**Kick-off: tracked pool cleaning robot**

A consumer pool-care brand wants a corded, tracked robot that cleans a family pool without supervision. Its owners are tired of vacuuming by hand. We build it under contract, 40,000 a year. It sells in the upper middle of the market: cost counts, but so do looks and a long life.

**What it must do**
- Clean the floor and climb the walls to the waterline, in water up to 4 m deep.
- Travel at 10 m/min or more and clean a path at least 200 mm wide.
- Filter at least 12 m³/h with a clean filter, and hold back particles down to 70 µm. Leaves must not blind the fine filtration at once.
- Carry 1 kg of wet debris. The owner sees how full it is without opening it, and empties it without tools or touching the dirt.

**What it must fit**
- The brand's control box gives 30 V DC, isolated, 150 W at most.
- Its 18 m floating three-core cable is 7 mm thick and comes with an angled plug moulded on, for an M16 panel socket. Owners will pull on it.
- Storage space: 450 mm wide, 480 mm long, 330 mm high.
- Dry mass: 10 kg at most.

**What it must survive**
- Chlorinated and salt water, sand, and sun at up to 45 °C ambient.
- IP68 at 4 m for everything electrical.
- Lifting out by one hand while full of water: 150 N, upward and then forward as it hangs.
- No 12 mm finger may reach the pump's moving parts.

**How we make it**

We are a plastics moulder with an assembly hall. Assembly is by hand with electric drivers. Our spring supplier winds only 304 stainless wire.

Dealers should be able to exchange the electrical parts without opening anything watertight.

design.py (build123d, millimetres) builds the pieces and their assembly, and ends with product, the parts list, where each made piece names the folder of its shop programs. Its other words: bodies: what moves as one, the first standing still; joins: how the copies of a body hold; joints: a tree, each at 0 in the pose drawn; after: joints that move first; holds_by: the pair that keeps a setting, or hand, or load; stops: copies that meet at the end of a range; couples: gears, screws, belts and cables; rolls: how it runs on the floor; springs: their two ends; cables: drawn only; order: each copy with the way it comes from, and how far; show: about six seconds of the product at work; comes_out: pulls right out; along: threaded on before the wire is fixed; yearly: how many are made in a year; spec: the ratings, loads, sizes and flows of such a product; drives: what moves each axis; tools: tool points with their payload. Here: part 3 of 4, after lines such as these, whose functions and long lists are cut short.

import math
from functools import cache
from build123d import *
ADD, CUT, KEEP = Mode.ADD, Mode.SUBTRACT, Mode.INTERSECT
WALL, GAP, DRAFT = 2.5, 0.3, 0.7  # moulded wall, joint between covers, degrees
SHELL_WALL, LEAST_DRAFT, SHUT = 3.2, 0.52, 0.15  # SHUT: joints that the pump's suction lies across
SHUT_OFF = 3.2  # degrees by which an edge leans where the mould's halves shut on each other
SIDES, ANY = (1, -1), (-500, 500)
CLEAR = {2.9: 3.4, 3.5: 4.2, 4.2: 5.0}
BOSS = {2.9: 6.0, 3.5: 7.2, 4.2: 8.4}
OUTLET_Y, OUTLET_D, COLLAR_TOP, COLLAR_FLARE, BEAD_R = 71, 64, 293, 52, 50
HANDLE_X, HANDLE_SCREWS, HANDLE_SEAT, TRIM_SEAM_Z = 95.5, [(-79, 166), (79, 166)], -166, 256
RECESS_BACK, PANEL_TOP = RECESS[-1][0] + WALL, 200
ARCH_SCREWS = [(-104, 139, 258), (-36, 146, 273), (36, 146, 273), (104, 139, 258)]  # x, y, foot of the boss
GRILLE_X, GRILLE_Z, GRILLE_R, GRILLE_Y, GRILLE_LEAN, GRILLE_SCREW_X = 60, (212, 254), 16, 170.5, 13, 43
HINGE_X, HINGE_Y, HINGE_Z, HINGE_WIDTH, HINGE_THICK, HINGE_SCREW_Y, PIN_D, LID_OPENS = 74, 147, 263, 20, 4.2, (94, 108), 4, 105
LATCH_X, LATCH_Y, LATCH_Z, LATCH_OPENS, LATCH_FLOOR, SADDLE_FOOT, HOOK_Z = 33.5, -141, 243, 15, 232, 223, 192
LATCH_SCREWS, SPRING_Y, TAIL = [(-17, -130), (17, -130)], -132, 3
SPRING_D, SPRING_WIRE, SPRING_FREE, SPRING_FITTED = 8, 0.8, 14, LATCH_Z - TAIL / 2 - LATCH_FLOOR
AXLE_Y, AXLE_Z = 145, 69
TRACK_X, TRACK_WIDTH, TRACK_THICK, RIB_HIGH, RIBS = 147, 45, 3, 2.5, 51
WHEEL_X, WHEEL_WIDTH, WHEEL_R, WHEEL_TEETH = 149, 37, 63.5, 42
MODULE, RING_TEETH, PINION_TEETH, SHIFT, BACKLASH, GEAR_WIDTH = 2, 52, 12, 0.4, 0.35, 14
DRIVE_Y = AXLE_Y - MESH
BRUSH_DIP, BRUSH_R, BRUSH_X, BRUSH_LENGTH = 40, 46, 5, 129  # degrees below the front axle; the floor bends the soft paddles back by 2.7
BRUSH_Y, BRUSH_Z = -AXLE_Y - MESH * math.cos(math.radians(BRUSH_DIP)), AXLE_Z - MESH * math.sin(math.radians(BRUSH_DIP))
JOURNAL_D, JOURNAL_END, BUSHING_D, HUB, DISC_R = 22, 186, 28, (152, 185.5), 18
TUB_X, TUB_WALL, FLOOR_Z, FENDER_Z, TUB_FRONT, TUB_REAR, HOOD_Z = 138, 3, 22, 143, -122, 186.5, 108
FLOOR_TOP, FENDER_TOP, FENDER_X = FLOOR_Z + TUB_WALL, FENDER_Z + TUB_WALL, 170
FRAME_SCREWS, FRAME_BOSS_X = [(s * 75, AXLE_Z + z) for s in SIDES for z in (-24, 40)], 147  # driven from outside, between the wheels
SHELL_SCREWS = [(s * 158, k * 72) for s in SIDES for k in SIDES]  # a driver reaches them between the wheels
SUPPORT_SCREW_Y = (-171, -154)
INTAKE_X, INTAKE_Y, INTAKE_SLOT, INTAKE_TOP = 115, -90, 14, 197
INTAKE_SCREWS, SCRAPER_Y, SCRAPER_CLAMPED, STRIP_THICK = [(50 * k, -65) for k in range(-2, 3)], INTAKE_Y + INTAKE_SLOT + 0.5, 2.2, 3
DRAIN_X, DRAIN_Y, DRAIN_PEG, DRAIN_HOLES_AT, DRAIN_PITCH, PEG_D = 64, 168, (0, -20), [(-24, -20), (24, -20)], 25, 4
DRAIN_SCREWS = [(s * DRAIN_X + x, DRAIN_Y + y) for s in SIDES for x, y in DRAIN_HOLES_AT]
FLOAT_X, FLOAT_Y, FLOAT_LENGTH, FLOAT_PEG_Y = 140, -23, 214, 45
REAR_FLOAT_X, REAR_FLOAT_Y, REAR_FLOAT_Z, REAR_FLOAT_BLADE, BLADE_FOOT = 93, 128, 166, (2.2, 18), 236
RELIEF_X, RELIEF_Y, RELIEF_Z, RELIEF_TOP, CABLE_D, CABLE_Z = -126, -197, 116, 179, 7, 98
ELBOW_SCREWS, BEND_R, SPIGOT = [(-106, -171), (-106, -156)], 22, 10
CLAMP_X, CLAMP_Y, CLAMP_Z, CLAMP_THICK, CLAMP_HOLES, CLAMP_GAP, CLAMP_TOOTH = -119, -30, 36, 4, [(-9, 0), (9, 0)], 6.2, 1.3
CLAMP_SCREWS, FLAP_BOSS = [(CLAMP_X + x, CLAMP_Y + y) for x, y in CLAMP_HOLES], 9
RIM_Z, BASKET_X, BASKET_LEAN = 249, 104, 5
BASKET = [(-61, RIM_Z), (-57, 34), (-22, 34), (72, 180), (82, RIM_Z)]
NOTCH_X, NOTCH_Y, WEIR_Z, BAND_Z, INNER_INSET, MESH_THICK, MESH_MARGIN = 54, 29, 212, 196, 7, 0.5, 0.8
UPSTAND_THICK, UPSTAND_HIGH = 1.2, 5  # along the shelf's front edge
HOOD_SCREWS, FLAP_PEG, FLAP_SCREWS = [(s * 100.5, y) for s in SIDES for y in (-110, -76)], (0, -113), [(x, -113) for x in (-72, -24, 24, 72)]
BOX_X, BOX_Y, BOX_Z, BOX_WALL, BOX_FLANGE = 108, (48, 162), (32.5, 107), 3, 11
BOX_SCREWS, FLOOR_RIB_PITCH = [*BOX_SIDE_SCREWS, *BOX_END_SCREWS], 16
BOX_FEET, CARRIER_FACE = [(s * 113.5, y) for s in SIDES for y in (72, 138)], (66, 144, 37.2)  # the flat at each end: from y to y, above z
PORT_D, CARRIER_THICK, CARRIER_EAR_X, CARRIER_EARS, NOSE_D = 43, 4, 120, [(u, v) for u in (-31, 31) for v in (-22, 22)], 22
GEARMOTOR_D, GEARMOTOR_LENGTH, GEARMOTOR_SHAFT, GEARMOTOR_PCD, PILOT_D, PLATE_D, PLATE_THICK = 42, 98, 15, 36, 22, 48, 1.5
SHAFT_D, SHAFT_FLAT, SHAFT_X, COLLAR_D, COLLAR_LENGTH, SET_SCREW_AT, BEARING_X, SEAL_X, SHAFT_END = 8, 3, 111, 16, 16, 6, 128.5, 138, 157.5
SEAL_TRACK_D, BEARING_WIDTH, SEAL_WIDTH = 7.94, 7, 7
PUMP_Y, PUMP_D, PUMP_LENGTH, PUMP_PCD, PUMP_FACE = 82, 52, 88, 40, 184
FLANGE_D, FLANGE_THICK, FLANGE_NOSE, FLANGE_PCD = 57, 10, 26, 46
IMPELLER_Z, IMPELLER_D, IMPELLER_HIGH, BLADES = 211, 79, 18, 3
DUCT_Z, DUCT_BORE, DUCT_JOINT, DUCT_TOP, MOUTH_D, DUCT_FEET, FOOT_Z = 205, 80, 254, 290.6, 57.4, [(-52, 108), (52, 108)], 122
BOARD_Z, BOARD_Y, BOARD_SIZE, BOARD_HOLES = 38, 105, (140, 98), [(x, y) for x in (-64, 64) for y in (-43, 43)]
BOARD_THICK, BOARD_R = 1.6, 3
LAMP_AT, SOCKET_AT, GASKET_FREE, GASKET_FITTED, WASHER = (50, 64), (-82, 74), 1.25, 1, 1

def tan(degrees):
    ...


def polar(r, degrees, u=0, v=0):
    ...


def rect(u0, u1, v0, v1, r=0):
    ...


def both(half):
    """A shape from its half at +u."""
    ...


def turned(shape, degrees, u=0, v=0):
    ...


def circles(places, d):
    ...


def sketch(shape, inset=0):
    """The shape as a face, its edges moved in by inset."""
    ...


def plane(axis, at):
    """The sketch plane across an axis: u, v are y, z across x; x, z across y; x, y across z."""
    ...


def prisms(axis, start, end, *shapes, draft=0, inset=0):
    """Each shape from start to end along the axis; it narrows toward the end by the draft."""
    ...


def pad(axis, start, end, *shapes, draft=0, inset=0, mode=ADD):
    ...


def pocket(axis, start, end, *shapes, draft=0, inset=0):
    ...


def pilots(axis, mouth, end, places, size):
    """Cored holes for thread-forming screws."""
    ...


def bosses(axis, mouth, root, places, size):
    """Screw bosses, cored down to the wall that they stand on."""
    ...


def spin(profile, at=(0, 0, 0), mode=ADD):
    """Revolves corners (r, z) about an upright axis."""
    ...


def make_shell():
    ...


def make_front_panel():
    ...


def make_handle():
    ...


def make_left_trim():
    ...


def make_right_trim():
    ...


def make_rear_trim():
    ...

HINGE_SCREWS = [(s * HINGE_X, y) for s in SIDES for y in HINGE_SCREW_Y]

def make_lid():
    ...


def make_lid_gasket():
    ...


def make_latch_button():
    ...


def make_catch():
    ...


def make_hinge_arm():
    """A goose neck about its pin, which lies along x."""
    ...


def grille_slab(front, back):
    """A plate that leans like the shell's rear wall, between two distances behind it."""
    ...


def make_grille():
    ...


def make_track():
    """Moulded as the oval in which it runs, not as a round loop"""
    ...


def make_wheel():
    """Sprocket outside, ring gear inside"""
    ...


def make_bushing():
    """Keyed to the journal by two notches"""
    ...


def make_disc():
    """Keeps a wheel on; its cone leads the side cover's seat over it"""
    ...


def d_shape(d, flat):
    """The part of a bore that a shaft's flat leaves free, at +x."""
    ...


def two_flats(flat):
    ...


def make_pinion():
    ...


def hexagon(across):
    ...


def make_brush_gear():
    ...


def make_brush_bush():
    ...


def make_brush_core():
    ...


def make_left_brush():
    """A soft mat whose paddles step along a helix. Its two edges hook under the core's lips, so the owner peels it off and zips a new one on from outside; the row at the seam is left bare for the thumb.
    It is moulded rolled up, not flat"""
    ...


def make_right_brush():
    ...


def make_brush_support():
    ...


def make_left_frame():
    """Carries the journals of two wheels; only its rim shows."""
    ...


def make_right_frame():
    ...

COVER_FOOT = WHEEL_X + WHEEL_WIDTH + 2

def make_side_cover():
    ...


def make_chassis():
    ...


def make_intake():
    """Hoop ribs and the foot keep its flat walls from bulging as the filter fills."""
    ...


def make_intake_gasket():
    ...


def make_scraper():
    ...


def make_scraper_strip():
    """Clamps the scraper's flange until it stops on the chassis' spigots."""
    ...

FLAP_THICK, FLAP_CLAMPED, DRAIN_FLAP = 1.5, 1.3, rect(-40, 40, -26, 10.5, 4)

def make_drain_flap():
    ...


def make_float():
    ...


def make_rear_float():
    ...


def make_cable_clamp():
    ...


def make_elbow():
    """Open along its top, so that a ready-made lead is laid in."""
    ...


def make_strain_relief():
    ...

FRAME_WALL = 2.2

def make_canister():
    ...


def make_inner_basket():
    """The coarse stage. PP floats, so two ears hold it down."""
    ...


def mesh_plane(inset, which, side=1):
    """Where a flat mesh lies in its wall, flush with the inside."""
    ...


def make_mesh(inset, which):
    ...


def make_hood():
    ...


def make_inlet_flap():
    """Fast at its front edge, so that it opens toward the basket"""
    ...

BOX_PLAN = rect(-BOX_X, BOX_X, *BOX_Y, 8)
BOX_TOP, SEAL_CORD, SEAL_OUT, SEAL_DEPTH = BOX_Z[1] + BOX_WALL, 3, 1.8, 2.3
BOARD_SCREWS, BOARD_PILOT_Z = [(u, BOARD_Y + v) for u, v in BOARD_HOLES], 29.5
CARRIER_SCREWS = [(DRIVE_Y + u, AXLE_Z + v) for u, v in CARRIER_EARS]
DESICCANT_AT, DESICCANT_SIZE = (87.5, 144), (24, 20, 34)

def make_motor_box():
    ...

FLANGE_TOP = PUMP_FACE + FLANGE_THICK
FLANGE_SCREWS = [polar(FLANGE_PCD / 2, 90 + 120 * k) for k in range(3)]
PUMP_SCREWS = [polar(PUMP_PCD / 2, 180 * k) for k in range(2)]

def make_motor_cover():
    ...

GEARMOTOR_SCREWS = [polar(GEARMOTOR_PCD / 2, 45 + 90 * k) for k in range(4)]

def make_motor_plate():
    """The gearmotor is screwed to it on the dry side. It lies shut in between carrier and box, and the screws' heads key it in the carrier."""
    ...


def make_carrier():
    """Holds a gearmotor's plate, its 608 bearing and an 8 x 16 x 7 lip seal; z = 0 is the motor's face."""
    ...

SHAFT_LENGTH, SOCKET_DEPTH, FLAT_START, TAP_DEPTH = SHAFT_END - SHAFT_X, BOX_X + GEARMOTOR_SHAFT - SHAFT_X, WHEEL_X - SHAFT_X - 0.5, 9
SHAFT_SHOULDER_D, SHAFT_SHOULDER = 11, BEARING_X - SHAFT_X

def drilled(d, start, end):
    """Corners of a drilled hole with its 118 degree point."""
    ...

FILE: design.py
def make_output_shaft():
    """It bottoms on the gearmotor's shaft. The seat of the 608 bearing is ground to k5; the seal's track, ground to Ra 0.3, is smaller, so the ring passes clear of it."""
    r, track, seat = SHAFT_D / 2, SEAL_TRACK_D / 2, SHAFT_SHOULDER + BEARING_WIDTH
    with BuildPart() as part:
        spin([(0, 0), (COLLAR_D / 2 - 0.5, 0), (COLLAR_D / 2, 0.5), (COLLAR_D / 2, COLLAR_LENGTH - 0.5), (COLLAR_D / 2 - 0.5, COLLAR_LENGTH), (SHAFT_SHOULDER_D / 2, COLLAR_LENGTH), (SHAFT_SHOULDER_D / 2, SHAFT_SHOULDER),
              (r, SHAFT_SHOULDER), (r, seat), (track, seat + 0.5), (track, SHAFT_LENGTH - 0.5), (track - 0.5, SHAFT_LENGTH), (0, SHAFT_LENGTH)])
        pocket("z", 0, SOCKET_DEPTH, (0, 0, SHAFT_D))
        spin(drilled(3.3, SHAFT_LENGTH, SHAFT_LENGTH - TAP_DEPTH - 2), mode=CUT)
        pocket("z", SHAFT_LENGTH - TAP_DEPTH, SHAFT_LENGTH, (0, 0, 4))
        pocket("z", FLAT_START, SHAFT_LENGTH, *two_flats(SHAFT_FLAT))
        pocket("x", 0, COLLAR_D, (0, SET_SCREW_AT, 4))
    return part.part


FLANGE_BEARING, FLANGE_GROOVE, FLANGE_NOSE_D, FLANGE_WEB_D, FLANGE_TAP = 2.2, (53.5, 3, 6.3), 24, 14, 6
FLANGE_SEAT_D, COUNTERBORE_D, COUNTERBORE = 21.99, 9.5, 4.4


def make_pump_flange():
    """Leads the pump motor's heat to the water; seats for a 608 bearing and two 8 x 16 x 7 lip seals, with grease between them."""
    r, (root, low, high), nose, seat = FLANGE_D / 2, FLANGE_GROOVE, FLANGE_NOSE_D / 2, FLANGE_BEARING + BEARING_WIDTH
    with BuildPart() as part:
        spin([(11.5, 0), (r, 0), (r, low), (root / 2, low), (root / 2, high), (r, high), (r, FLANGE_THICK - 0.5), (r - 0.5, FLANGE_THICK), (nose, FLANGE_THICK), (nose, FLANGE_NOSE - 0.5), (nose - 0.5, FLANGE_NOSE),
              (8.5, FLANGE_NOSE), (8, FLANGE_NOSE - 0.5), (8, FLANGE_NOSE - 2 * SEAL_WIDTH), (FLANGE_WEB_D / 2, FLANGE_NOSE - 2 * SEAL_WIDTH), (FLANGE_WEB_D / 2, seat), (FLANGE_SEAT_D / 2, seat), (FLANGE_SEAT_D / 2, 0.5)])
        pocket("z", 0, FLANGE_THICK, *circles(PUMP_SCREWS, 4.5))
        pocket("z", FLANGE_THICK - COUNTERBORE, FLANGE_THICK, *circles(PUMP_SCREWS, COUNTERBORE_D))
        for x, y in FLANGE_SCREWS:
            spin(drilled(2.5, FLANGE_THICK, FLANGE_THICK - FLANGE_TAP - 1.5), (x, y, 0), mode=CUT)
        pocket("z", FLANGE_THICK - FLANGE_TAP, FLANGE_THICK, *circles(FLANGE_SCREWS, 3))
    return part.part


PUMP_SHAFT_END, HUB_D = IMPELLER_Z + IMPELLER_HIGH - WALL, 24
# Pitch at the leading and the trailing edge: 15 m3/h against 1 m for 0.24 N m at 2800 rpm, clockwise from above
BLADE_PITCH, BLADE_SWEEP, BLADE_THICK = (28, 52), 70, (0.8, 1.7, 2.2, 2.3, 2, 1.5, 0.8)


def blade(r, under, over):
    """The room round a blade's camber line out to r; under and over are given at each of its sections, and its ends lean."""
    def section(k, low, high):
        share = k / (len(BLADE_THICK) - 1)
        z = 2 + (BLADE_PITCH[0] + (BLADE_PITCH[1] - BLADE_PITCH[0]) * share / 2) * share * BLADE_SWEEP / 360
        return (Rot(0, 0, share * BLADE_SWEEP) * Pos(0, 0, z) * Rot((2 * share - 1) * SHUT_OFF, 0, 0) * (Plane.XZ * sketch(rect(HUB_D / 2 - 1, r, -low, high)))).outer_wire()

    return Solid.make_loft([section(k, *both_ways) for k, both_ways in enumerate(zip(under, over))])


def make_impeller():
    seat = PUMP_SHAFT_END - IMPELLER_Z
    halves = [thick / 2 for thick in BLADE_THICK]
    foil = blade(IMPELLER_D / 2 + 1, halves, halves) & prisms("z", 0, IMPELLER_HIGH, (0, 0, IMPELLER_D))[0]
    heel = blade(HUB_D, [12] * len(halves), [0] * len(halves)) & prisms("z", 0, IMPELLER_HIGH, (0, 0, HUB_D + 0.6), draft=-DRAFT)[0]  # under a blade the hub tapers the other way
    with BuildPart() as part:
        pad("z", 0, IMPELLER_HIGH, (0, 0, HUB_D), draft=DRAFT)
        add([Rot(0, 0, k * 360 / BLADES) * body for body in (foil, heel) for k in range(BLADES)])
        spin([(6.6, 0), (9.8, 0), (9.5, seat), (6.9, seat)], mode=CUT)
        add(prisms("z", 0, seat, (0, 0, SHAFT_D + 0.36), draft=LEAST_DRAFT)[0].cut(*prisms("z", 0, seat, d_shape(SHAFT_D, SHAFT_FLAT + 0.18), draft=-LEAST_DRAFT)), mode=CUT)
        pocket("z", seat, IMPELLER_HIGH, (0, 0, 4.5))
    return part.part


VANES, VANE_Z, VANE_RING, DUCT_KNEE, BRANCH_Y = 24, (236, 257), 22, 244, (108, 158, 172)
GUIDE_ANGLES, GUIDE_R = (36, 144), 46
GUIDE_SCREWS = [polar(GUIDE_R, a, 0, PUMP_Y) for a in GUIDE_ANGLES]


def guide_body(grow):
    rows = [(DUCT_JOINT, PUMP_Y - 1, DUCT_BORE - 1.2), (DUCT_JOINT + 3, PUMP_Y - 1, DUCT_BORE - 1.3), (279, OUTLET_Y, MOUTH_D), (DUCT_TOP, OUTLET_Y, MOUTH_D - 0.3)]
    return Solid.make_loft([(plane("z", z + 0.35 * grow * (0 < k < 3)) * sketch((0, y, d + 2 * grow))).outer_wire() for k, (z, y, d) in enumerate(rows)], ruled=True)


def duct_bore():
    return prisms("z", DUCT_Z, DUCT_JOINT, (0, PUMP_Y, DUCT_BORE + 0.8), draft=LEAST_DRAFT)[0]


def guide_ears(start, half):
    return [turned([(start, -half), (GUIDE_R + half, -half, half - 0.2), (GUIDE_R + half, half, half - 0.2), (start, half)], a, 0, PUMP_Y) for a in GUIDE_ANGLES]


def branch(grow):
    """The funnel between the duct and the rear grille."""
    def section(x, low, high, r):
        return both([(x - (high - low) / 2 * tan(1), low, r), (x, (low + high) / 2), (x - (high - low) / 2 * tan(1), high, r)])

    mouth = section(GRILLE_X, *GRILLE_Z, GRILLE_R)
    rows = zip(BRANCH_Y, (section(22, DUCT_KNEE - 3.5, DUCT_KNEE + 5.3, 4), mouth, mouth), (0, 2.8, 2.6))
    return Solid.make_loft([(plane("y", y) * sketch(shape, inset - grow)).outer_wire() for y, shape, inset in rows], ruled=True)


GRILLE_SCREWS = [(s * GRILLE_SCREW_X, sum(GRILLE_Z) / 2) for s in SIDES]


def leg_webs(reach, half):
    return [turned(rect(41.3, reach, -half, half), math.degrees(math.atan2(y - PUMP_Y, x)), 0, PUMP_Y) for x, y in DUCT_FEET]


def over_webs(top):
    """The room over the legs' webs, which widens upward."""
    return prisms("z", DUCT_Z + 17, top, *leg_webs(52.5, 1.3), draft=-SHUT_OFF)


def make_duct():
    """The shroud round the impeller, with its legs and the funnel that carries the grille."""
    parting = DUCT_KNEE + 0.9
    with BuildPart() as funnel:
        add(branch(0))
        add(bosses("y", GRILLE_Y - 5, 130, GRILLE_SCREWS, 3.5), mode=CUT)
        pocket("z", DUCT_Z, DUCT_JOINT, (0, PUMP_Y, DUCT_BORE + 2 * WALL + 0.6))  # the duct's wall stays shut, so that the whole jet leaves at the top
    with BuildPart() as part:
        add(branch(2.6))
        add(grille_slab(-4.8, 30), mode=CUT)
        for end in (DUCT_Z, DUCT_JOINT):
            pad("z", parting, end, (0, PUMP_Y, DUCT_BORE + 2 * WALL + 0.6), draft=DRAFT)
        for end in (DUCT_JOINT - 13, DUCT_JOINT):
            pad("z", parting, end, *guide_ears(41, BOSS[3.5] / 2), draft=DRAFT)
        pad("z", FOOT_Z, DUCT_Z + 17, *circles(DUCT_FEET, 12.4), draft=-1)
        pad("z", DUCT_Z + 17, DUCT_Z, *leg_webs(52.5, 1.3), draft=DRAFT)
        add([slot & rib for slot, rib in zip(over_webs(parting), prisms("z", DUCT_Z + 17, parting, *leg_webs(43.6, 5), draft=DRAFT))])
        add([duct_bore(), funnel.part, *pilots("z", DUCT_JOINT, DUCT_JOINT - 11.2, GUIDE_SCREWS, 3.5)], mode=CUT)
        pocket("z", FOOT_Z + WALL, DUCT_Z + 18, *circles(DUCT_FEET, 7.8), draft=-1)
        pocket("z", FOOT_Z, FOOT_Z + WALL, *circles(DUCT_FEET, CLEAR[3.5]))
    return part.part


def make_flow_guide():
    """Its vanes straighten the jet and keep a finger from the impeller: no gap takes more than 9 mm. With the lid open, two screws free it for clearing the impeller."""
    low, top = VANE_Z
    with BuildPart() as vanes:
        pad("z", low, DUCT_TOP, (0, PUMP_Y, 2 * VANE_RING + 1.2), draft=-LEAST_DRAFT)
        pocket("z", low, DUCT_TOP, (0, PUMP_Y, 2 * VANE_RING - 1.2), rect(-30, 30, PUMP_Y + 3, PUMP_Y + 30), draft=LEAST_DRAFT)  # a half ring ties the front vanes; the rear ones hang from the cone
        pad("z", low, DUCT_TOP, *(turned(rect((10, VANE_RING)[k % 2], 50, -0.6, 0.6), (k + 0.5) * 360 / VANES, 0, PUMP_Y) for k in range(VANES)), (0, PUMP_Y, HUB_D), draft=-LEAST_DRAFT)
        pocket("z", low - 1, top - WALL, (0, PUMP_Y, HUB_D - 4.4), draft=1)
        pocket("z", DUCT_TOP, top, (0, OUTLET_Y, MOUTH_D - 1), draft=SHUT_OFF)
    with BuildPart() as part:
        add(guide_body(WALL))
        pad("z", DUCT_JOINT, DUCT_JOINT + WALL, (0, PUMP_Y, DUCT_BORE + 2 * WALL + 1.2), *guide_ears(40, 4.6), draft=1)
        pocket("z", DUCT_JOINT, DUCT_JOINT + WALL, *circles(GUIDE_SCREWS, CLEAR[3.5]))
        add(guide_body(0).cut(vanes.part), mode=CUT)
        add(vanes.part & prisms("z", DUCT_JOINT, low, (0, PUMP_Y, DUCT_BORE - 0.5), draft=1.5)[0])
    return part.part


GUARD_HIGH = 2


def make_guard_ring():
    """Two hoops and eight spokes in the pump's inlet, shut in between the motor cover's fins and the duct: with the canister out, no gap there takes more than 8 mm."""
    low = DUCT_Z - GUARD_HIGH
    with BuildPart() as part:
        for outside, inside in ((84, DUCT_BORE + 0.8), (73, 69)):
            pad("z", low, DUCT_Z, (0, PUMP_Y, outside), draft=1)
            pocket("z", low, DUCT_Z, (0, PUMP_Y, inside), draft=-1) if outside > 80 else None
        pad("z", low, DUCT_Z, *(turned(rect(35.5, 41, -0.8, 0.8), 45 * k, 0, PUMP_Y) for k in range(8)), draft=1)
        pocket("z", low, DUCT_Z, (0, PUMP_Y, 69), draft=-1)
    return part.part


def make_board():
    with BuildPart() as part:
        pad("z", 0, BOARD_THICK, rect(-BOARD_SIZE[0] / 2, BOARD_SIZE[0] / 2, -BOARD_SIZE[1] / 2, BOARD_SIZE[1] / 2, BOARD_R))
        pocket("z", 0, BOARD_THICK, *circles(BOARD_HOLES, 3.2))
    return part.part


def make_latch_spring():
    with BuildPart() as part:
        spin(rect(SPRING_D / 2 - SPRING_WIRE, SPRING_D / 2, 0, SPRING_FITTED))
    return part.part


# ---- Bought parts
def cross_recess(top, d):
    pocket("z", top, top - 0.45 * d, *(turned(rect(-d / 2, d / 2, -0.13 * d, 0.13 * d), a) for a in (0, 90)))


@cache
def make_tapping_screw(d, length):
    head, high = 0.95 * d, 0.83 * d
    with BuildPart() as part:
        spin([(0, -length), (0.1 * d, -length), (d / 2, 0.8 * d - length), (d / 2, 0), (head, 0), (head, 0.58 * high), (0.62 * d, high), (0, high)])
        cross_recess(high, d)
    return part.part


@cache
def make_pan_screw(d, length):
    head, high = {3: (2.8, 2.4), 4: (4, 3.1)}[d]
    with BuildPart() as part:
        spin([(0, -length), (0.38 * d, -length), (d / 2, 0.12 * d - length), (d / 2, 0), (head, 0), (head, 0.45 * high), (0.6 * head, high), (0, high)])
        cross_recess(high, d)
    return part.part


def make_set_screw():
    with BuildPart() as part:
        spin([(0, -5), (1.55, -5), (2, -4.5), (2, 0), (0, 0)])
        pocket("z", 0, -1.5, hexagon(2))
    return part.part


def make_pin(length, knurl):
    r = PIN_D / 2
    with BuildPart() as part:
        spin([(0, 0), (r - 0.4, 0), (r, 0.4), (r, length - 0.4), (r - 0.4, length), (0, length)])
        pad("z", *knurl, (0, 0, PIN_D + 0.08))  # a straight knurl of 4.25 over its ridges, drawn at its mean
    return part.part


def make_ring(bore, outside, width):
    with BuildPart() as part:
        spin(rect(bore / 2, outside / 2, 0, width, 0.3))
    return part.part


def make_lip_seal():
    with BuildPart() as part:
        spin([(5, 0), (7.6, 0), (8, 0.4), (8, 7), (6.8, 7), (6.8, 2), (5.6, 2), (5.4, 6), (4.4, 6), (3.95, 4.8), (3.95, 4.2), (4.8, 2), (3.95, 0.9), (3.95, 0.4)])
    return part.part


def make_o_ring(bore, cord):
    with BuildPart() as part:
        Torus((bore + cord) / 2, cord / 2)
    return part.part


def make_box_seal():
    path = sketch(BOX_PLAN, -SEAL_OUT).outer_wire()
    with BuildPart() as part:
        with BuildSketch(Plane(path @ 0, z_dir=path % 0)):
            Circle(SEAL_CORD / 2)
        sweep(path=path)
    return part.part


def make_motor_case(d, length, screws, thread):
    with BuildPart() as part:
        spin([(0, -length), (d / 2 - 1, -length), (d / 2, 1 - length), (d / 2, -0.5), (d / 2 - 0.5, 0), (PILOT_D / 2 - 0.05, 0), (PILOT_D / 2 - 0.05, 2), (0, 2)])
        spin(rect(d / 2 - 0.6, d, -0.42 * length, -0.4 * length), mode=CUT)
        spin(rect(d / 2 - 0.6, d, 11 - length, 12 - length), mode=CUT)
        pocket("z", -30, 2, (0, 0, SHAFT_D + 0.06))
        pocket("z", -8, 0, *circles(screws, thread))
    return part.part


def make_motor_shaft(length, flat, tapped=0):
    with BuildPart() as part:
        spin([(0, -29.9), (SHAFT_D / 2, -29.9), (SHAFT_D / 2, length - 0.5), (SHAFT_D / 2 - 0.5, length), (0, length)])
        pocket("z", length - flat, length, d_shape(SHAFT_D, SHAFT_FLAT))
        if tapped:
            pocket("z", length - tapped, length, (0, 0, 4))
    return part.part


def make_socket():
    with BuildPart() as part:
        spin([(0, -12), (8, -12), (8, 0), (11, 0), (11, 3), (8, 3), (8, 13), (6, 13), (6, 4), (0, 4)])
    return part.part


def make_nut(d, across, high):
    with BuildPart() as part:
        pad("z", 0, high, hexagon(across))
        pocket("z", 0, high, (0, 0, d))
    return part.part


def make_plug():
    with BuildPart() as part:
        spin([(0, 4), (5.9, 4), (5.9, 13), (8, 13), (8, 5), (10.5, 5), (10.5, 16), (8, 16), (8, 30, 3), (0, 30)])
        pad("x", 0, -21, (0, 23, 13), draft=4)
    return part.part


def make_light_pipe():
    with BuildPart() as part:
        spin([(0, -68), (2.5, -68), (2.5, -10), (4, -10), (4, 0), (6, 0), (6, 3, 2.5), (0, 3)])
    return part.part


def make_desiccant():
    u, v, high = DESICCANT_SIZE
    with BuildPart() as part:
        pad("z", 0, high, rect(-u / 2, u / 2, -v / 2, v / 2, 5))
        fillet(part.edges().group_by(Axis.Z)[-1], 4)
        fillet(part.edges().group_by(Axis.Z)[0], 2)
    return part.part


# ---- Places
def facing(x, y, z, way):
    """Local z points this way: a screw's head looks there."""
    return Plane((x, y, z), z_dir=way).location


def outward(side, x, y, z, turn=0):
    """On the left (1) or right (-1) side: local z points outward, local x to the rear."""
    return Plane((side * x, y, z), x_dir=(0, 1, 0), z_dir=(side, 0, 0)).location * Rot(0, 0, turn)


def on_brush(side, x):
    """On the brush's axis, with the mat's seam downward."""
    return outward(side, x, BRUSH_Y, BRUSH_Z, -90 * side)


def on_axle(side, y):
    """A front wheel is turned so that it meshes with the brush's gear and with the track."""
    line = 180 + BRUSH_DIP
    return outward(side, WHEEL_X, y, AXLE_Z, side * (y < 0) * (line + (270 - line) * PINION_TEETH / RING_TEETH - 31 * 360 / RING_TEETH))


def on_drive(side, x):
    return outward(side, x, DRIVE_Y, AXLE_Z)


def on_pump(z):
    return Pos(0, PUMP_Y, z)


UP, DOWN, FORE, AFT, LEFT, RIGHT = (0, 0, 1), (0, 0, -1), (0, -1, 0), (0, 1, 0), (1, 0, 0), (-1, 0, 0)
WHEELS = [(s, y) for y in (AXLE_Y, -AXLE_Y) for s in SIDES]  # rear left, rear right, front left, front right
SHELF_TOP, GASKET_TOP = INTAKE_TOP + FRAME_WALL, BOX_TOP + GASKET_FITTED
GEARMOTOR_SEATS = [on_drive(s, BOX_X + PLATE_THICK) * Pos(u, v) for s in SIDES for u, v in GEARMOTOR_SCREWS]
PUMP_SEATS = [on_pump(FLANGE_TOP - COUNTERBORE) * Pos(u, v) for u, v in PUMP_SCREWS]

if __name__ == "__main__":
    screw, long_screw, small_screw, handle_screw = (make_tapping_screw(*size) for size in ((3.5, 13), (3.5, 16), (2.9, 9.5), (4.2, 38)))
    track, wheel, bushing, disc, side_cover = make_track(), make_wheel(), make_bushing(), make_disc(), make_side_cover()
    pinion, brush_gear, brush_bush, brush_core, carrier, output_shaft = make_pinion(), make_brush_gear(), make_brush_bush(), make_brush_core(), make_carrier(), make_output_shaft()
    hinge_arm, drain_flap, foam, rear_foam, hinge_pin, latch_pin = make_hinge_arm(), make_drain_flap(), make_float(), make_rear_float(), make_pin(32, (11, 21)), make_pin(16, (0.5, 8))
    set_screw, motor_plate, large_seal = make_set_screw(), make_motor_plate(), make_ring(4.9, 8.6, WASHER)
    gearmotor, gearmotor_shaft = make_motor_case(GEARMOTOR_D, GEARMOTOR_LENGTH, GEARMOTOR_SCREWS, 3), make_motor_shaft(GEARMOTOR_SHAFT, 11)
    inner_ring, outer_ring, lip_seal, carrier_ring = make_ring(8, 12.5, 7), make_ring(12.6, 22, 7), make_lip_seal(), make_o_ring(52, 2.5)
    fine_side, coarse_side = make_mesh(0, "side"), make_mesh(INNER_INSET, "side")
    assembly = Compound(children=[
        Pos() * make_chassis(),  # Chassis-1
        Pos() * make_front_panel(),  # Front panel-1
        Pos() * make_handle(),  # Handle-1
        Pos() * make_left_trim(),  # Left trim-1
        Pos() * make_right_trim(),  # Right trim-1
        Pos() * make_rear_trim(),  # Rear trim-1
        Pos() * make_grille(),  # Rear grille-1
        Pos() * make_lid(),  # Lid-1
        Pos() * make_lid_gasket(),  # Lid gasket-1
        Pos() * make_latch_button(),  # Latch button-1
        Pos() * make_catch(),  # Catch-1
        Pos(0, SPRING_Y, LATCH_FLOOR) * make_latch_spring(),  # Latch spring-1
        *[outward(s, LATCH_X - 12, LATCH_Y, LATCH_Z) * latch_pin for s in SIDES],  # Latch pin
        *[Pos(s * HINGE_X, HINGE_Y, HINGE_Z) * hinge_arm for s in SIDES],  # Hinge arm
        *[outward(s, HINGE_X - 16, HINGE_Y, HINGE_Z) * hinge_pin for s in SIDES],  # Hinge pin
        Pos() * make_left_frame(),  # Left frame-1
        Pos() * make_right_frame(),  # Right frame-1
        *[outward(s, TRACK_X, 0, AXLE_Z) * track for s in SIDES],  # Track
        *[outward(s, COVER_FOOT, 0, AXLE_Z) * side_cover for s in SIDES],  # Side cover
        *[on_axle(s, y) * wheel for s, y in WHEELS],  # Wheel
        *[outward(s, WHEEL_X, y, AXLE_Z) * bushing for s, y in WHEELS],  # Wheel bushing
        *[outward(s, JOURNAL_END, y, AXLE_Z) * disc for s, y in WHEELS],  # Retaining disc
        *[on_drive(s, WHEEL_X) * pinion for s in SIDES],  # Drive pinion
        *[on_brush(s, WHEEL_X) * brush_gear for s in SIDES],  # Brush gear
        *[on_brush(s, TUB_X) * brush_bush for s in SIDES],  # Brush bush
        *[on_brush(s, BRUSH_X) * brush_core for s in SIDES],  # Brush core
        on_brush(1, BRUSH_X) * make_left_brush(),  # Left brush-1
        on_brush(-1, BRUSH_X) * make_right_brush(),  # Right brush-1
        Pos() * make_brush_support(),  # Brush support-1
        Pos() * make_intake(),  # Intake duct-1
        Pos() * make_intake_gasket(),  # Intake gasket-1
        Pos() * make_scraper(),  # Scraper-1
        Pos() * make_scraper_strip(),  # Scraper strip-1
        *[Pos(s * DRAIN_X, DRAIN_Y, FLOOR_Z - FLAP_THICK) * drain_flap for s in SIDES],  # Drain flap
        *[Pos(s * FLOAT_X, FLOAT_Y, FENDER_TOP) * Rot(0, 0, 90 - 90 * s) * foam for s in SIDES],  # Float
        *[Pos(s * REAR_FLOAT_X, REAR_FLOAT_Y, REAR_FLOAT_Z) * Rot(0, 0, 90 - 90 * s) * rear_foam for s in SIDES],  # Rear float
        Pos(CLAMP_X, CLAMP_Y, CLAMP_Z) * make_cable_clamp(),  # Cable clamp-1
        Pos() * make_elbow(),  # Cable elbow-1
        Pos(RELIEF_X, RELIEF_Y, RELIEF_Z) * make_strain_relief(),  # Strain relief-1
        Pos() * make_canister(),  # Canister-1
        Pos() * make_inner_basket(),  # Inner basket-1
        Pos() * make_hood(),  # Canister hood-1
        Pos(0, 0, SHELF_TOP) * make_inlet_flap(),  # Inlet flap-1
        *[mesh_plane(0, "side", s).location * fine_side for s in SIDES],  # Fine side mesh
        mesh_plane(0, "front").location * make_mesh(0, "front"),  # Fine front mesh-1
        mesh_plane(0, "floor").location * make_mesh(0, "floor"),  # Fine floor mesh-1
        *[mesh_plane(INNER_INSET, "side", s).location * coarse_side for s in SIDES],  # Coarse side mesh
        mesh_plane(INNER_INSET, "front").location * make_mesh(INNER_INSET, "front"),  # Coarse front mesh-1
        mesh_plane(INNER_INSET, "floor").location * make_mesh(INNER_INSET, "floor"),  # Coarse floor mesh-1
        Pos() * make_motor_box(),  # Motor box-1
        Pos() * make_motor_cover(),  # Motor cover-1
        Pos(0, 0, BOX_Z[1] - SEAL_DEPTH / 2) * make_box_seal(),  # Box seal-1
        Pos(0, BOARD_Y, BOARD_Z) * make_board(),  # Control board-1
        Pos(*DESICCANT_AT, BOX_Z[0] + BOX_WALL) * make_desiccant(),  # Desiccant-1
        Pos(*LAMP_AT, GASKET_TOP) * make_light_pipe(),  # Light pipe-1
        Pos(*LAMP_AT, BOX_TOP) * make_ring(8, 12, GASKET_FREE),  # Light pipe gasket-1
        Pos(*LAMP_AT, BOX_Z[1] - 4) * make_nut(8, 13, 4),  # Light pipe nut-1
        Pos(*SOCKET_AT, GASKET_TOP) * make_socket(),  # Cable socket-1
        Pos(*SOCKET_AT, BOX_TOP) * make_ring(16, 22, GASKET_FREE),  # Socket gasket-1
        Pos(*SOCKET_AT, BOX_Z[1] - 5) * make_nut(16, 20, 5),  # Socket nut-1
        Pos(*SOCKET_AT, GASKET_TOP) * make_plug(),  # Cable plug-1
        *[on_drive(s, BOX_X) * carrier for s in SIDES],  # Motor carrier
        *[on_drive(s, BOX_X + 1) * carrier_ring for s in SIDES],  # Carrier O-ring
        *[on_drive(s, BOX_X) * motor_plate for s in SIDES],  # Motor plate
        *[on_drive(s, BOX_X) * gearmotor for s in SIDES],  # Gearmotor
        *[on_drive(s, BOX_X) * gearmotor_shaft for s in SIDES],  # Gearmotor output
        *[on_drive(s, SHAFT_X) * output_shaft for s in SIDES],  # Output shaft
        *[on_drive(s, SHAFT_X + SET_SCREW_AT) * facing(SHAFT_FLAT + 5, 0, 0, LEFT) * set_screw for s in SIDES],  # Set screw
        *[place * inner_ring for place in (on_drive(1, BEARING_X), on_drive(-1, BEARING_X), on_pump(PUMP_FACE + FLANGE_BEARING))],  # Bearing inner ring
        *[place * outer_ring for place in (on_drive(1, BEARING_X), on_drive(-1, BEARING_X), on_pump(PUMP_FACE + FLANGE_BEARING))],  # Bearing outer ring
        *[place * lip_seal for place in (on_drive(1, SEAL_X), on_drive(-1, SEAL_X), *(on_pump(PUMP_FACE + FLANGE_NOSE - k * SEAL_WIDTH) for k in (2, 1)))],  # Lip seal
        on_pump(PUMP_FACE) * make_motor_case(PUMP_D, PUMP_LENGTH, PUMP_SCREWS, 4),  # Pump motor-1
        on_pump(PUMP_FACE) * make_motor_shaft(PUMP_SHAFT_END - PUMP_FACE, IMPELLER_HIGH - 2, TAP_DEPTH),  # Pump rotor-1
        on_pump(PUMP_FACE) * make_pump_flange(),  # Pump flange-1
        on_pump(PUMP_FACE + sum(FLANGE_GROOVE[1:]) / 2) * make_o_ring(53, 2.5),  # Flange O-ring-1
        on_pump(IMPELLER_Z) * make_impeller(),  # Impeller-1
        Pos() * make_guard_ring(),  # Guard ring-1
        Pos() * make_duct(),  # Outlet duct-1
        Pos() * make_flow_guide(),  # Flow guide-1
        Pos() * make_shell(),  # Shell-1
        *[outward(s, FRAME_BOSS_X + WALL, y, z) * screw for s in SIDES for y, z in FRAME_SCREWS],  # Frame screw
        *[facing(x, y, FENDER_Z, DOWN) * screw for x, y in SHELL_SCREWS],  # Shell screw
        *[facing(x, y, z - WALL, DOWN) * small_screw for x, y, z in ARCH_SCREWS],  # Trim screw
        *[facing(x, RECESS_BACK + 2.4, z, AFT) * handle_screw for x, z in HANDLE_SCREWS],  # Handle screw
        *[facing(x, y, HINGE_Z - HINGE_THICK, DOWN) * screw for x, y in HINGE_SCREWS],  # Hinge screw
        *[facing(x, y, LATCH_Z - TAIL / 2, DOWN) * small_screw for x, y in LATCH_SCREWS],  # Latch screw
        *[facing(x, GRILLE_Y - 2.5, z, AFT) * screw for x, z in GRILLE_SCREWS],  # Grille screw
        *[outward(s, JOURNAL_END + WALL, y, AXLE_Z) * screw for s, y in WHEELS],  # Wheel screw
        *[Pos(x, y, HOOD_Z) * screw for x, y in (*((0, y) for y in SUPPORT_SCREW_Y), *ELBOW_SCREWS)],  # Bracket screw
        *[facing(x, y, FLOOR_Z - SCRAPER_CLAMPED - STRIP_THICK, DOWN) * long_screw for x, y in INTAKE_SCREWS],  # Intake screw
        *[Pos(x, y, SHELF_TOP + WALL) * screw for x, y in HOOD_SCREWS],  # Hood screw
        *[facing(x, y, FLOOR_Z - FLAP_CLAMPED, DOWN) * small_screw for x, y in DRAIN_SCREWS],  # Drain flap screw
        *[Pos(x, y, SHELF_TOP + FLAP_CLAMPED) * small_screw for x, y in FLAP_SCREWS],  # Inlet flap screw
        *[Pos(x, y, CLAMP_Z + CLAMP_THICK) * screw for x, y in CLAMP_SCREWS],  # Clamp screw
        *[facing(x, y, FLOOR_Z, DOWN) * screw for x, y in BOX_FEET],  # Block screw
        *[Pos(x, y, BOX_TOP) * screw for x, y in BOX_SCREWS],  # Box screw
        *[outward(s, CARRIER_EAR_X + WALL, y, z) * screw for s in SIDES for y, z in CARRIER_SCREWS],  # Carrier screw
        *[Pos(x, y, FOOT_Z + WALL) * screw for x, y in DUCT_FEET],  # Duct screw
        *[Pos(x, y, DUCT_JOINT + WALL) * screw for x, y in GUIDE_SCREWS],  # Guide screw
        *[Pos(x, y, BOARD_Z + BOARD_THICK) * small_screw for x, y in BOARD_SCREWS],  # Board screw
        *[place * make_pan_screw(3, 8) for place in GEARMOTOR_SEATS],  # Gearmotor screw
        *[place * large_seal for place in PUMP_SEATS],  # Pump sealing washer
        *[place * Pos(0, 0, WASHER) * make_pan_screw(4, 12) for place in PUMP_SEATS],  # Pump screw
        *[on_pump(FLANGE_TOP + BOX_WALL) * Pos(u, v) * make_pan_screw(3, 8) for u, v in FLANGE_SCREWS],  # Flange screw
        *[place * make_pan_screw(4, 10) for place in (on_drive(1, SHAFT_END + WALL), on_drive(-1, SHAFT_END + WALL), on_pump(IMPELLER_Z + IMPELLER_HIGH))],  # Shaft screw with thread lock
    ])


def copies(name, *numbers):
    return [f"{name}-{n}" for n in numbers]


def span(name, first, last):
    return copies(name, *range(first, last + 1))


def put(names, way=None, travel=0, **more):
    return {"put": [names] if isinstance(names, str) else names, **({"from": way, "travel": travel} if way else {}), **more}

def tapped(d, pitch, places, top, depth):
    return [{"male": False, "d": d, "pitch": pitch, "from": [u, v, top], "to": [u, v, top - depth]} for u, v in places]


def made(material, finish, *names, **more):
    return {name: {"folder": name.lower().replace(" ", "_"), "material": material, "finish": finish, **more} for name in names}


def stainless(size, *names, **more):
    return {name: {"bought": size, "material": "stainless steel 316", **more} for name in names}


def drive_unit(n, out, inward):
    return [{"group": f"drive {n}", "steps": [
        put([f"Gearmotor-{n}", f"Gearmotor output-{n}"]), put(f"Motor plate-{n}", out, 20), put(span("Gearmotor screw", 4 * n - 3, 4 * n), out, 20),
        {"group": f"shaft {n}", "steps": [put(f"Output shaft-{n}"), put([f"Bearing inner ring-{n}", f"Bearing outer ring-{n}"], out, 35)]},  # pressed on by its inner ring
        put(f"@shaft {n}", out, 20), put(f"Set screw-{n}", AFT, 12),
        {"group": f"carrier {n}", "steps": [put(f"Motor carrier-{n}"), put(f"Lip seal-{n}", out, 12), put(f"Carrier O-ring-{n}", inward, 10)]}, put(f"@carrier {n}", out, 60)]},
        put(f"@drive {n}", out, 110), put(span("Carrier screw", 4 * n - 3, 4 * n), out, 40)]


def brush_and_frame(n, side, out):
    return [{"group": f"brush {n}", "steps": [put(f"Brush core-{n}"), put(f"{side} brush-1", out, 140)]}, put(f"@brush {n}", out, 30),
            {"group": f"frame {n}", "steps": [put(f"{side} frame-1"), put(f"Brush bush-{n}", out, 15)]}, put(f"@frame {n}", out, 40),
            put(span("Frame screw", 4 * n - 3, 4 * n), out, 50)]


def running_gear(n, out):
    return [put(f"Drive pinion-{n}", out, 40), put(f"Shaft screw with thread lock-{n}", out, 30), put(f"Brush gear-{n}", out, 65),
            *(put(copies(name, n, n + 2), out, 45) for name in ("Wheel bushing", "Wheel", "Retaining disc", "Wheel screw")), put(f"Track-{n}", out, 50), put(f"Side cover-{n}", out, 25)]


def lining(stage):
    return [f"{stage} {mesh}" for mesh in ("side mesh-1", "side mesh-2", "front mesh-1", "floor mesh-1")]


def axle(name, x, y, z):
    return {"name": name, "type": "hinge", "on": "chassis", "moves": name, "at": [x, y, z], "axis": LEFT}


def wire(d, finish, *way):
    return {"d": d, "finish": finish, "through": [["chassis", at, heading] for at, heading in way]}


def service_loop(start, plug, reach, y):
    """The way of a lead from the cover to its plug, folded out to x = reach in front of the gearmotors."""
    way, low = math.copysign(1, reach - start[0]), PLUG_TOP + LOOP_R
    return [(start, DOWN), ([start[0] + way * LOOP_R, y, low + 2 * LOOP_R], (way, 0, 0)), ([reach - way * LOOP_R, y, low + 2 * LOOP_R], (way, 0, 0)), ([reach, y, low + LOOP_R], DOWN),
            ([reach - way * LOOP_R, y, low], (-way, 0, 0)), ([plug[0] + way * LOOP_R, y, low], (-way, 0, 0)), ([*plug, PLUG_TOP], DOWN)]


def gearmotor_lead(side, plug):
    """It leaves the motor's rear face, so that it passes the port ahead of the motor."""
    x, y, z = side * (BOX_X - GEARMOTOR_LENGTH), DRIVE_Y + LEAD_EXIT[0], AXLE_Z + side * LEAD_EXIT[1]
    return [([x, y, z], (-side, 0, 0)), ([x - side * LOOP_R, y + LOOP_R, z], AFT), ([plug[0] - side * LOOP_R, plug[1], z], (side, 0, 0)), ([*plug, z - LOOP_R], DOWN), ([*plug, PLUG_TOP], DOWN)]


NAVY, BLUE, BLACK, WHITE = "#1c2757 plastic", "#52b4ee plastic", "#1b1b1d plastic", "#ecebe4 plastic"
HANDS = ((1, "left", 1), (2, "right", -1))
STAGE, WHEEL_MIDDLE = RING_TEETH / PINION_TEETH, sum(HUB) / 2
GEARMOTOR = "geared DC motor 42 mm, 24 V 15 W, 27:1, 130 rpm, 0.8 N m, stainless shaft, with Hall encoder"
PUMP_MOTOR = "DC motor 52 x 88, 24 V 75 W, 2800 rpm, 0.25 N m, ball bearings, stainless shaft, with suppression capacitors"
PLUG_TOP = BOARD_Z + 9
LOOP_R, LEAD_EXIT, SUPPLY_LOOP_X, PUMP_LOOP_X = 13, (14, 5), 20, -96  # leads in the motor box
PLUGS = {"supply": (-53, BOARD_Y - 39), "pump": (-12, BOARD_Y - 39), "left": (26, BOARD_Y + 41), "right": (-26, BOARD_Y + 41)}

product = {
    "name": "Tracked pool cleaning robot",
    "yearly": 40000,
    "pieces": {
        **made("ASA", BLUE, "Handle", "Left trim", "Right trim", "Rear trim", "Latch button"),
        **made("ASA", "#bfc0c2 plastic", "Side cover"),
        **made("ASA", BLACK, "Chassis", "Left frame", "Right frame", "Cable elbow", "Scraper strip"),
        **made("ASA", "#3a3b3e plastic", "Rear grille"),
        **made("PC", "clear", "Lid"),
        **made("acetal (POM)", BLACK, "Catch", "Brush support"),
        **made("PBT-GF30", BLACK, "Hinge arm", "Cable clamp"),
        **made("acetal (POM)", "#8c8e92 plastic", "Wheel", "Retaining disc"),
        **made("acetal (POM)", WHITE, "Drive pinion", "Brush gear"),
        **made("HDPE", WHITE, "Wheel bushing", "Brush bush"),
        **made("TPU", "black rubber", "Track", "Strain relief"),
        **made("TPE", "#b4afac plastic", "Left brush", "Right brush", "Scraper"),
        **made("PP", "#2c2d2f plastic", "Brush core", "Intake duct", "Outlet duct", "Flow guide", "Canister", "Inner basket", "Canister hood"),
        **made("PP-GF30", BLACK, "Motor box", "Motor cover", "Motor carrier", "Impeller", "Guard ring"),
        # The water bends these flaps open: the first as the robot is lifted out, the second while it pumps. They are drawn shut, with no joint
        **made("rubber EPDM", "black rubber", "Drain flap"),
        **made("silicone", "#d8d8d4 plastic", "Inlet flap"),
        **made("silicone", "#2c2d2f plastic", "Lid gasket", "Intake gasket"),
        **made("foam", "#2c2d2f plastic", "Float", "Rear float"),
        # Woven polyester of 60 and 150 micron, drawn as solid sheet
        **made("fabric", "#e4e6e6 plastic", *(f"{stage} {which} mesh" for stage in ("Fine", "Coarse") for which in ("side", "front", "floor"))),
        **made("stainless steel 304", "stainless steel", "Latch spring"),  # 316 suits pool water better, but the coiler takes only 304
        **made("stainless steel 316", "stainless steel", "Output shaft", threads=[*tapped(4, 0.7, [(0, 0)], SHAFT_LENGTH, TAP_DEPTH), {"male": False, "d": 4, "pitch": 0.7, "from": [COLLAR_D / 2, 0, SET_SCREW_AT], "to": [SHAFT_D / 2, 0, SET_SCREW_AT]}]),
        **made("stainless steel 316", "stainless steel", "Pump flange", threads=tapped(3, 0.5, FLANGE_SCREWS, FLANGE_THICK, FLANGE_TAP)),
        **made("stainless steel 316", "stainless steel", "Motor plate"),  # of one metal with its screws and the shafts
        **made("FR4", "green plastic", "Control board"),
        **made("ASA", NAVY, "Front panel", "Shell"),
        "Gearmotor": {"bought": GEARMOTOR, "finish": "zinc steel", "material": "steel", "grams": 532, "threads": tapped(3, 0.5, GEARMOTOR_SCREWS, 0, 8)},
        "Gearmotor output": {"bought": GEARMOTOR, "finish": "stainless steel", "material": "stainless steel 316", "grams": 18},
        "Pump motor": {"bought": PUMP_MOTOR, "finish": "blackened steel", "material": "steel", "grams": 762, "threads": tapped(4, 0.7, PUMP_SCREWS, 0, 8)},
        "Pump rotor": {"bought": PUMP_MOTOR, "finish": "stainless steel", "material": "stainless steel 316", "grams": 27, "threads": tapped(4, 0.7, [(0, 0)], PUMP_SHAFT_END - PUMP_FACE, TAP_DEPTH)},
        "Bearing inner ring": {"bought": "BEARING 608"},
        "Bearing outer ring": {"bought": "BEARING 608"},
        "Lip seal": {"bought": "radial shaft seal 8 x 16 x 7 FKM, two lips with grease between, stainless spring", "finish": "black rubber", "material": "rubber FKM", "grams": 2},
        "Carrier O-ring": {"bought": "ORING 52x2.5", "material": "rubber EPDM"},
        "Flange O-ring": {"bought": "ORING 53x2.5", "material": "rubber EPDM"},
        "Box seal": {"bought": "O-ring 205 x 3 EPDM", "finish": "black rubber", "material": "rubber EPDM", "grams": 6},
        "Cable socket": {"bought": "IP68 panel socket M16, 3 pins, keyed, 10 A", "finish": BLACK, "material": "PBT-GF30", "grams": 14,
                         "threads": [{"male": True, "d": 16, "pitch": 1, "from": [0, 0, a], "to": [0, 0, b]} for a, b in ((0, -12), (3, 13))]},
        "Socket gasket": {"bought": "flat gasket 16 x 22 x 1.25 EPDM", "finish": "black rubber", "material": "rubber EPDM", "grams": 0.3},
        "Socket nut": {"bought": "lock nut M16 x 1", "finish": BLACK, "material": "PBT-GF30", "grams": 2, "threads": tapped(16, 1, [(0, 0)], 5, 5)},
        "Cable plug": {"bought": "IP68 angled plug, 3 pins, keyed, 10 A, with O-ring and ring nut", "finish": BLACK, "material": "PBT-GF30", "grams": 18, "threads": tapped(16, 1, [(0, 0)], 13, 8)},
        "Light pipe": {"bought": "panel light pipe 5 x 68, M8 x 0.75", "finish": "clear", "material": "PC", "grams": 2.5, "threads": [{"male": True, "d": 8, "pitch": 0.75, "from": [0, 0, 0], "to": [0, 0, -10]}]},
        "Light pipe gasket": {"bought": "flat gasket 8 x 12 x 1.25 EPDM", "finish": "black rubber", "material": "rubber EPDM", "grams": 0.1},
        "Light pipe nut": {"bought": "lock nut M8 x 0.75", "finish": BLACK, "material": "PBT-GF30", "grams": 0.6, "threads": tapped(8, 0.75, [(0, 0)], 4, 4)},
        "Desiccant": {"bought": "silica gel sachet 10 g", "finish": WHITE, "material": "fabric", "grams": 10},
        **stainless("knurled pin 4 x 32, knurled in the middle", "Hinge pin", finish="stainless steel", grams=3.2),
        **stainless("knurled pin 4 x 16, knurled at one end", "Latch pin", finish="stainless steel", grams=1.6),
        # Their rubber lips stand 0.3 proud, and are drawn as squeezed, in one with the steel
        **stainless("bonded sealing washer M4, 4.9 x 8.6 x 1, EPDM lip", "Pump sealing washer", finish="stainless steel", grams=0.3),
        **stainless("TAPPING 3.5x13", *(f"{use} screw" for use in ("Frame", "Shell", "Hinge", "Grille", "Wheel", "Bracket", "Clamp", "Hood", "Block", "Box", "Carrier", "Duct", "Guide"))),
        **stainless("TAPPING 2.9x9.5", "Trim screw", "Latch screw", "Board screw", "Drain flap screw", "Inlet flap screw"),
        **stainless("TAPPING 3.5x16", "Intake screw"),
        **stainless("TAPPING 4.2x38", "Handle screw"),
        # All the metric screws are set with thread lock
        **stainless("ISO7045 M3x8", "Gearmotor screw", "Flange screw"),
        **stainless("ISO7045 M4x10", "Shaft screw with thread lock"),
        **stainless("ISO7045 M4x12", "Pump screw"),
        **stainless("ISO4026 M4x5", "Set screw"),
    },
    "bodies": {
        "chassis": ["Chassis-1"],
        **{f"{hand} drive wheel": [f"Wheel-{n}"] for n, hand, _ in HANDS},
        **{f"{hand} front wheel": [f"Wheel-{n + 2}"] for n, hand, _ in HANDS},
        **{f"{hand} pinion": [f"{name}-{n}" for name in ("Output shaft", "Gearmotor output", "Set screw", "Bearing inner ring", "Drive pinion", "Shaft screw with thread lock")] for n, hand, _ in HANDS},
        **{f"{hand} brush": [f"Brush core-{n}", f"Brush gear-{n}", f"{hand.title()} brush-1"] for n, hand, _ in HANDS},
        "impeller": ["Impeller-1", "Pump rotor-1", "Bearing inner ring-3", "Shaft screw with thread lock-3"],
        "lid": ["Lid-1", "Lid gasket-1", "Latch spring-1", *span("Hinge arm", 1, 2), *span("Hinge pin", 1, 2), *span("Hinge screw", 1, 4)],
        "latch": ["Catch-1", "Latch button-1", *span("Latch pin", 1, 2), *span("Latch screw", 1, 2)],
        "canister": ["Canister-1", "Inner basket-1", "Canister hood-1", "Inlet flap-1", *span("Inlet flap screw", 1, 4), *span("Hood screw", 1, 4),
                     *lining("Fine"), *lining("Coarse")],
    },
    "joins": [
        ["Left trim-1", "Shell-1", "snap"], ["Right trim-1", "Shell-1", "snap"], ["Strain relief-1", "Cable elbow-1", "snap"], ["Inlet flap-1", "Canister-1", "press"],
        ["Inner basket-1", "Canister-1", "snap"], ["Lid gasket-1", "Lid-1", "press"], ["Intake gasket-1", "Intake duct-1", "press"], ["Desiccant-1", "Motor box-1", "press"],
        ["Bearing outer ring-3", "Pump flange-1", "press"], ["Lip seal-3", "Pump flange-1", "press"], ["Lip seal-4", "Pump flange-1", "press"],
        ["Bearing inner ring-3", "Pump rotor-1", "press"],  # a snug fit on the motor's h6 shaft, set with retaining compound
        *(join for n, hand, _ in HANDS for join in (
            [f"Side cover-{n}", f"{hand.title()} frame-1", "snap"], [f"Brush bush-{n}", f"{hand.title()} frame-1", "press"], [f"Brush gear-{n}", f"Brush core-{n}", "press"],
            [f"{hand.title()} brush-1", f"Brush core-{n}", "press"], [f"Lip seal-{n}", f"Motor carrier-{n}", "press"],
            [f"Bearing inner ring-{n}", f"Output shaft-{n}", "press"], [f"Hinge pin-{n}", f"Hinge arm-{n}", "press"], [f"Latch pin-{n}", "Catch-1", "press"],
            [f"Drain flap-{n}", "Chassis-1", "press"], [f"Float-{n}", "Chassis-1", "press"], [f"Rear float-{n}", "Shell-1", "press"])),
        *([frame, mesh, "overmould"] for stage, frame in (("Fine", "Canister-1"), ("Coarse", "Inner basket-1")) for mesh in lining(stage)),
    ],
    "joints": [
        *(joint for _, hand, s in HANDS for joint in (
            axle(f"{hand} drive wheel", s * WHEEL_MIDDLE, AXLE_Y, AXLE_Z), axle(f"{hand} front wheel", s * WHEEL_MIDDLE, -AXLE_Y, AXLE_Z),
            axle(f"{hand} pinion", s * BEARING_X, DRIVE_Y, AXLE_Z), axle(f"{hand} brush", s * TUB_X, BRUSH_Y, BRUSH_Z))),
        {"name": "impeller", "type": "hinge", "on": "chassis", "moves": "impeller", "at": [0, PUMP_Y, FLANGE_TOP], "axis": DOWN},
        {"name": "lid", "type": "hinge", "on": "chassis", "moves": "lid", "at": [0, HINGE_Y, HINGE_Z], "axis": RIGHT, "range": [0, LID_OPENS], "after": {"latch": LATCH_OPENS}, "holds_by": "hand"},
        {"name": "latch", "type": "hinge", "on": "lid", "moves": "latch", "at": [0, LATCH_Y, LATCH_Z], "axis": RIGHT, "range": [0, LATCH_OPENS]},
        {"name": "canister", "type": "slide", "on": "chassis", "moves": "canister", "at": [0, 0, RIM_Z], "axis": UP, "range": [0, 220], "comes_out": True, "holds_by": "hand", "after": {"latch": LATCH_OPENS, "lid": LID_OPENS}},
    ],
    "stops": [
        {"joint": "lid", "at": 0, "between": ["Lid-1", "Shell-1"]}, {"joint": "lid", "at": LID_OPENS, "between": ["Hinge arm-1", "Shell-1"]},
        {"joint": "latch", "at": 0, "between": ["Catch-1", "Lid-1"]}, {"joint": "latch", "at": LATCH_OPENS, "between": ["Catch-1", "Lid-1"]},
        {"joint": "canister", "at": 0, "between": ["Canister-1", "Chassis-1"]},
    ],
    "springs": [{"copy": "Latch spring-1", "from": ["lid", [0, SPRING_Y, LATCH_FLOOR]], "to": ["latch", [0, SPRING_Y, LATCH_Z - TAIL / 2]]}],
    "couples": [couple for n, hand, _ in HANDS for couple in (
        {"follows": f"{hand} pinion", "drive": f"{hand} drive wheel", "ratio": STAGE, "between": [f"Drive pinion-{n}", f"Wheel-{n}"]},
        {"follows": f"{hand} front wheel", "drive": f"{hand} drive wheel", "between": [f"Wheel-{n + 2}", f"Wheel-{n}"], "belt": f"Track-{n}"},
        {"follows": f"{hand} brush", "drive": f"{hand} front wheel", "ratio": STAGE, "between": [f"Brush gear-{n}", f"Wheel-{n + 2}"]})],
    "rolls": {"along": FORE, "wheels": [[f"{hand} drive wheel", f"Wheel-{n}"] for n, hand, _ in HANDS]},
    "drives": [
        *({"joint": f"{hand} drive wheel", "by": [f"Gearmotor-{n}", f"Gearmotor output-{n}"], "rated": 3, "peak": 6, "speed": 180} for n, hand, _ in HANDS),
        {"joint": "impeller", "by": ["Pump motor-1", "Pump rotor-1"], "rated": 0.25, "peak": 0.3, "speed": 16800},
    ],
    "tools": [{"on": "Canister-1", "at": [0, -36, BASKET[1][1]], "payload_kg": 1}],
    # Supply: 30 V DC, 5 A, isolated, from the control box at the poolside, whose stop key and overcurrent trip cut it; three-core cable (plus, minus, data at 30 V) to the socket, and on to J1.
    # Rails on the board: VM 30 V behind fuse, polarity guard and shunt, for the motors, pulsed to 24 V; 6.8 V, 5 mA for the gate driver;
    # 3.3 V, 0.3 A from a fused step-down converter, for controller, inertial sensor, encoders and filter light.
    # Left and right gearmotor: 0.9 A, 2 A at the current limit; an H-bridge each; six-core leads to J2 and J3, which also carry the Hall encoders.
    # Pump motor: 4 A, 4.8 A at the limit of its comparator; low-side switch with driver, freewheel diode, and a shunt with its amplifier; two leads to J4. Its current tells air from water. No brakes.
    # Cleaning takes about 4.1 A. A second comparator holds the whole robot to 4.8 A, which is 130 W at the cable's end: while both tracks take their peak of 96 W, the pump slows to the rest.
    # The lead comes ready-made, with its strain relief and a moulded plug. The plug goes through the chassis' window, the elbow closes that, and the clamp takes the pull.
    "cables": [
        wire(CABLE_D, "black rubber", ([RELIEF_X, RELIEF_Y, RELIEF_TOP - 8], DOWN), ([RELIEF_X, RELIEF_Y, CABLE_Z + BEND_R], DOWN), ([RELIEF_X, RELIEF_Y + BEND_R, CABLE_Z], AFT), ([RELIEF_X, -120, CABLE_Z], AFT),
             *(([CLAMP_X, CLAMP_Y + s * 8, CLAMP_Z - CLAMP_GAP / 2], AFT) for s in (-1, 1)), ([RELIEF_X, 18, 84], UP),
             ([RELIEF_X, SOCKET_AT[1] - 23, GASKET_TOP + 23], AFT), ([SOCKET_AT[0] - 21, SOCKET_AT[1], GASKET_TOP + 23], LEFT)),
        # The cover's leads are about 200 long, so that they are plugged and unplugged with the cover held clear of the box
        wire(4, "red rubber", *service_loop([*SOCKET_AT, GASKET_TOP - 12], PLUGS["supply"], SUPPLY_LOOP_X, SOCKET_AT[1])),
        *(wire(2, finish, *service_loop([s * 8 - 8, PUMP_Y - 16, PUMP_FACE - PUMP_LENGTH], (PLUGS["pump"][0] + s * 2, PLUGS["pump"][1]), PUMP_LOOP_X, BOX_Y[0] + 10 - s * 2))
          for s, finish in ((-1, "red rubber"), (1, "black rubber"))),
        *(wire(3.5, "black rubber", *gearmotor_lead(s, PLUGS[hand])) for _, hand, s in HANDS),
    ],
    "order": [
        put("Chassis-1"), put(span("Drain flap", 1, 2), DOWN, 10), put(span("Drain flap screw", 1, 4), DOWN, 12),
        put("Brush support-1", DOWN, 110), put(span("Bracket screw", 1, 2), UP, 45),
        {"group": "motor block", "steps": [
            put("Motor box-1"), put("Control board-1", UP, 80), put(span("Board screw", 1, 4), UP, 80), put("Desiccant-1", UP, 80),
            *drive_unit(1, LEFT, RIGHT), *drive_unit(2, RIGHT, LEFT), put("Box seal-1", UP, 10),
            {"group": "cover", "steps": [
                put("Motor cover-1"), put(["Socket gasket-1", "Light pipe gasket-1"], UP, 10), put("Cable socket-1", UP, 20), put("Socket nut-1", DOWN, 15),
                put("Light pipe-1", UP, 75), put("Light pipe nut-1", DOWN, 65),
                {"group": "pump", "steps": [
                    put("Pump flange-1"), put(["Bearing inner ring-3", "Bearing outer ring-3"], DOWN, 15), put("Flange O-ring-1", DOWN, 12),
                    put(["Pump motor-1", "Pump rotor-1"], DOWN, 50),  # a tube through the empty seal seat backs the inner ring, and a bolt in the shaft's thread draws the shaft in
                    put(span("Pump sealing washer", 1, 2), UP, 50), put(span("Pump screw", 1, 2), UP, 50),
                    put("Lip seal-3", UP, 35), put("Lip seal-4", UP, 28)]},  # greased, over a thimble that covers the shaft's flat
                put("@pump", DOWN, 130), put(span("Flange screw", 1, 3), UP, 40)]},
            put("@cover", UP, 75), put(span("Box screw", 1, 12), UP, 20), put("Guard ring-1", UP, 25), put("Impeller-1", UP, 25), put("Shaft screw with thread lock-3", UP, 15),
            put("Outlet duct-1", UP, 115), put(span("Duct screw", 1, 2), UP, 175), put("Flow guide-1", UP, 25), put(span("Guide screw", 1, 2), UP, 50)]},
        put("@motor block", UP, 130), put(span("Block screw", 1, 4), DOWN, 25),
        put("Intake duct-1", UP, 180), put("Intake gasket-1", UP, 10), put("Scraper-1", DOWN, 25), put("Scraper strip-1", DOWN, 25), put(span("Intake screw", 1, 5), DOWN, 25),
        put("Cable elbow-1", DOWN, 110), put(span("Bracket screw", 3, 4), UP, 45), put("Strain relief-1", UP, 15), put("Cable plug-1", UP, 15), put("Cable clamp-1", UP, 130), put(span("Clamp screw", 1, 2), UP, 130),
        *brush_and_frame(1, "Left", LEFT), *brush_and_frame(2, "Right", RIGHT), put(span("Float", 1, 2), UP, 15),
        {"group": "filter", "steps": [
            put(lining("Fine")), put("Canister-1", DOWN, 220), {"group": "coarse stage", "steps": [put(lining("Coarse")), put("Inner basket-1", DOWN, 220)]},
            put("@coarse stage", UP, 220), put("Inlet flap-1", UP, 10), put(span("Inlet flap screw", 1, 4), UP, 12), put("Canister hood-1", path=[[0, 0, UPSTAND_HIGH + 0.2], [0, -8, 0], [0, 0, 60]]), put(span("Hood screw", 1, 4), UP, 70)]},
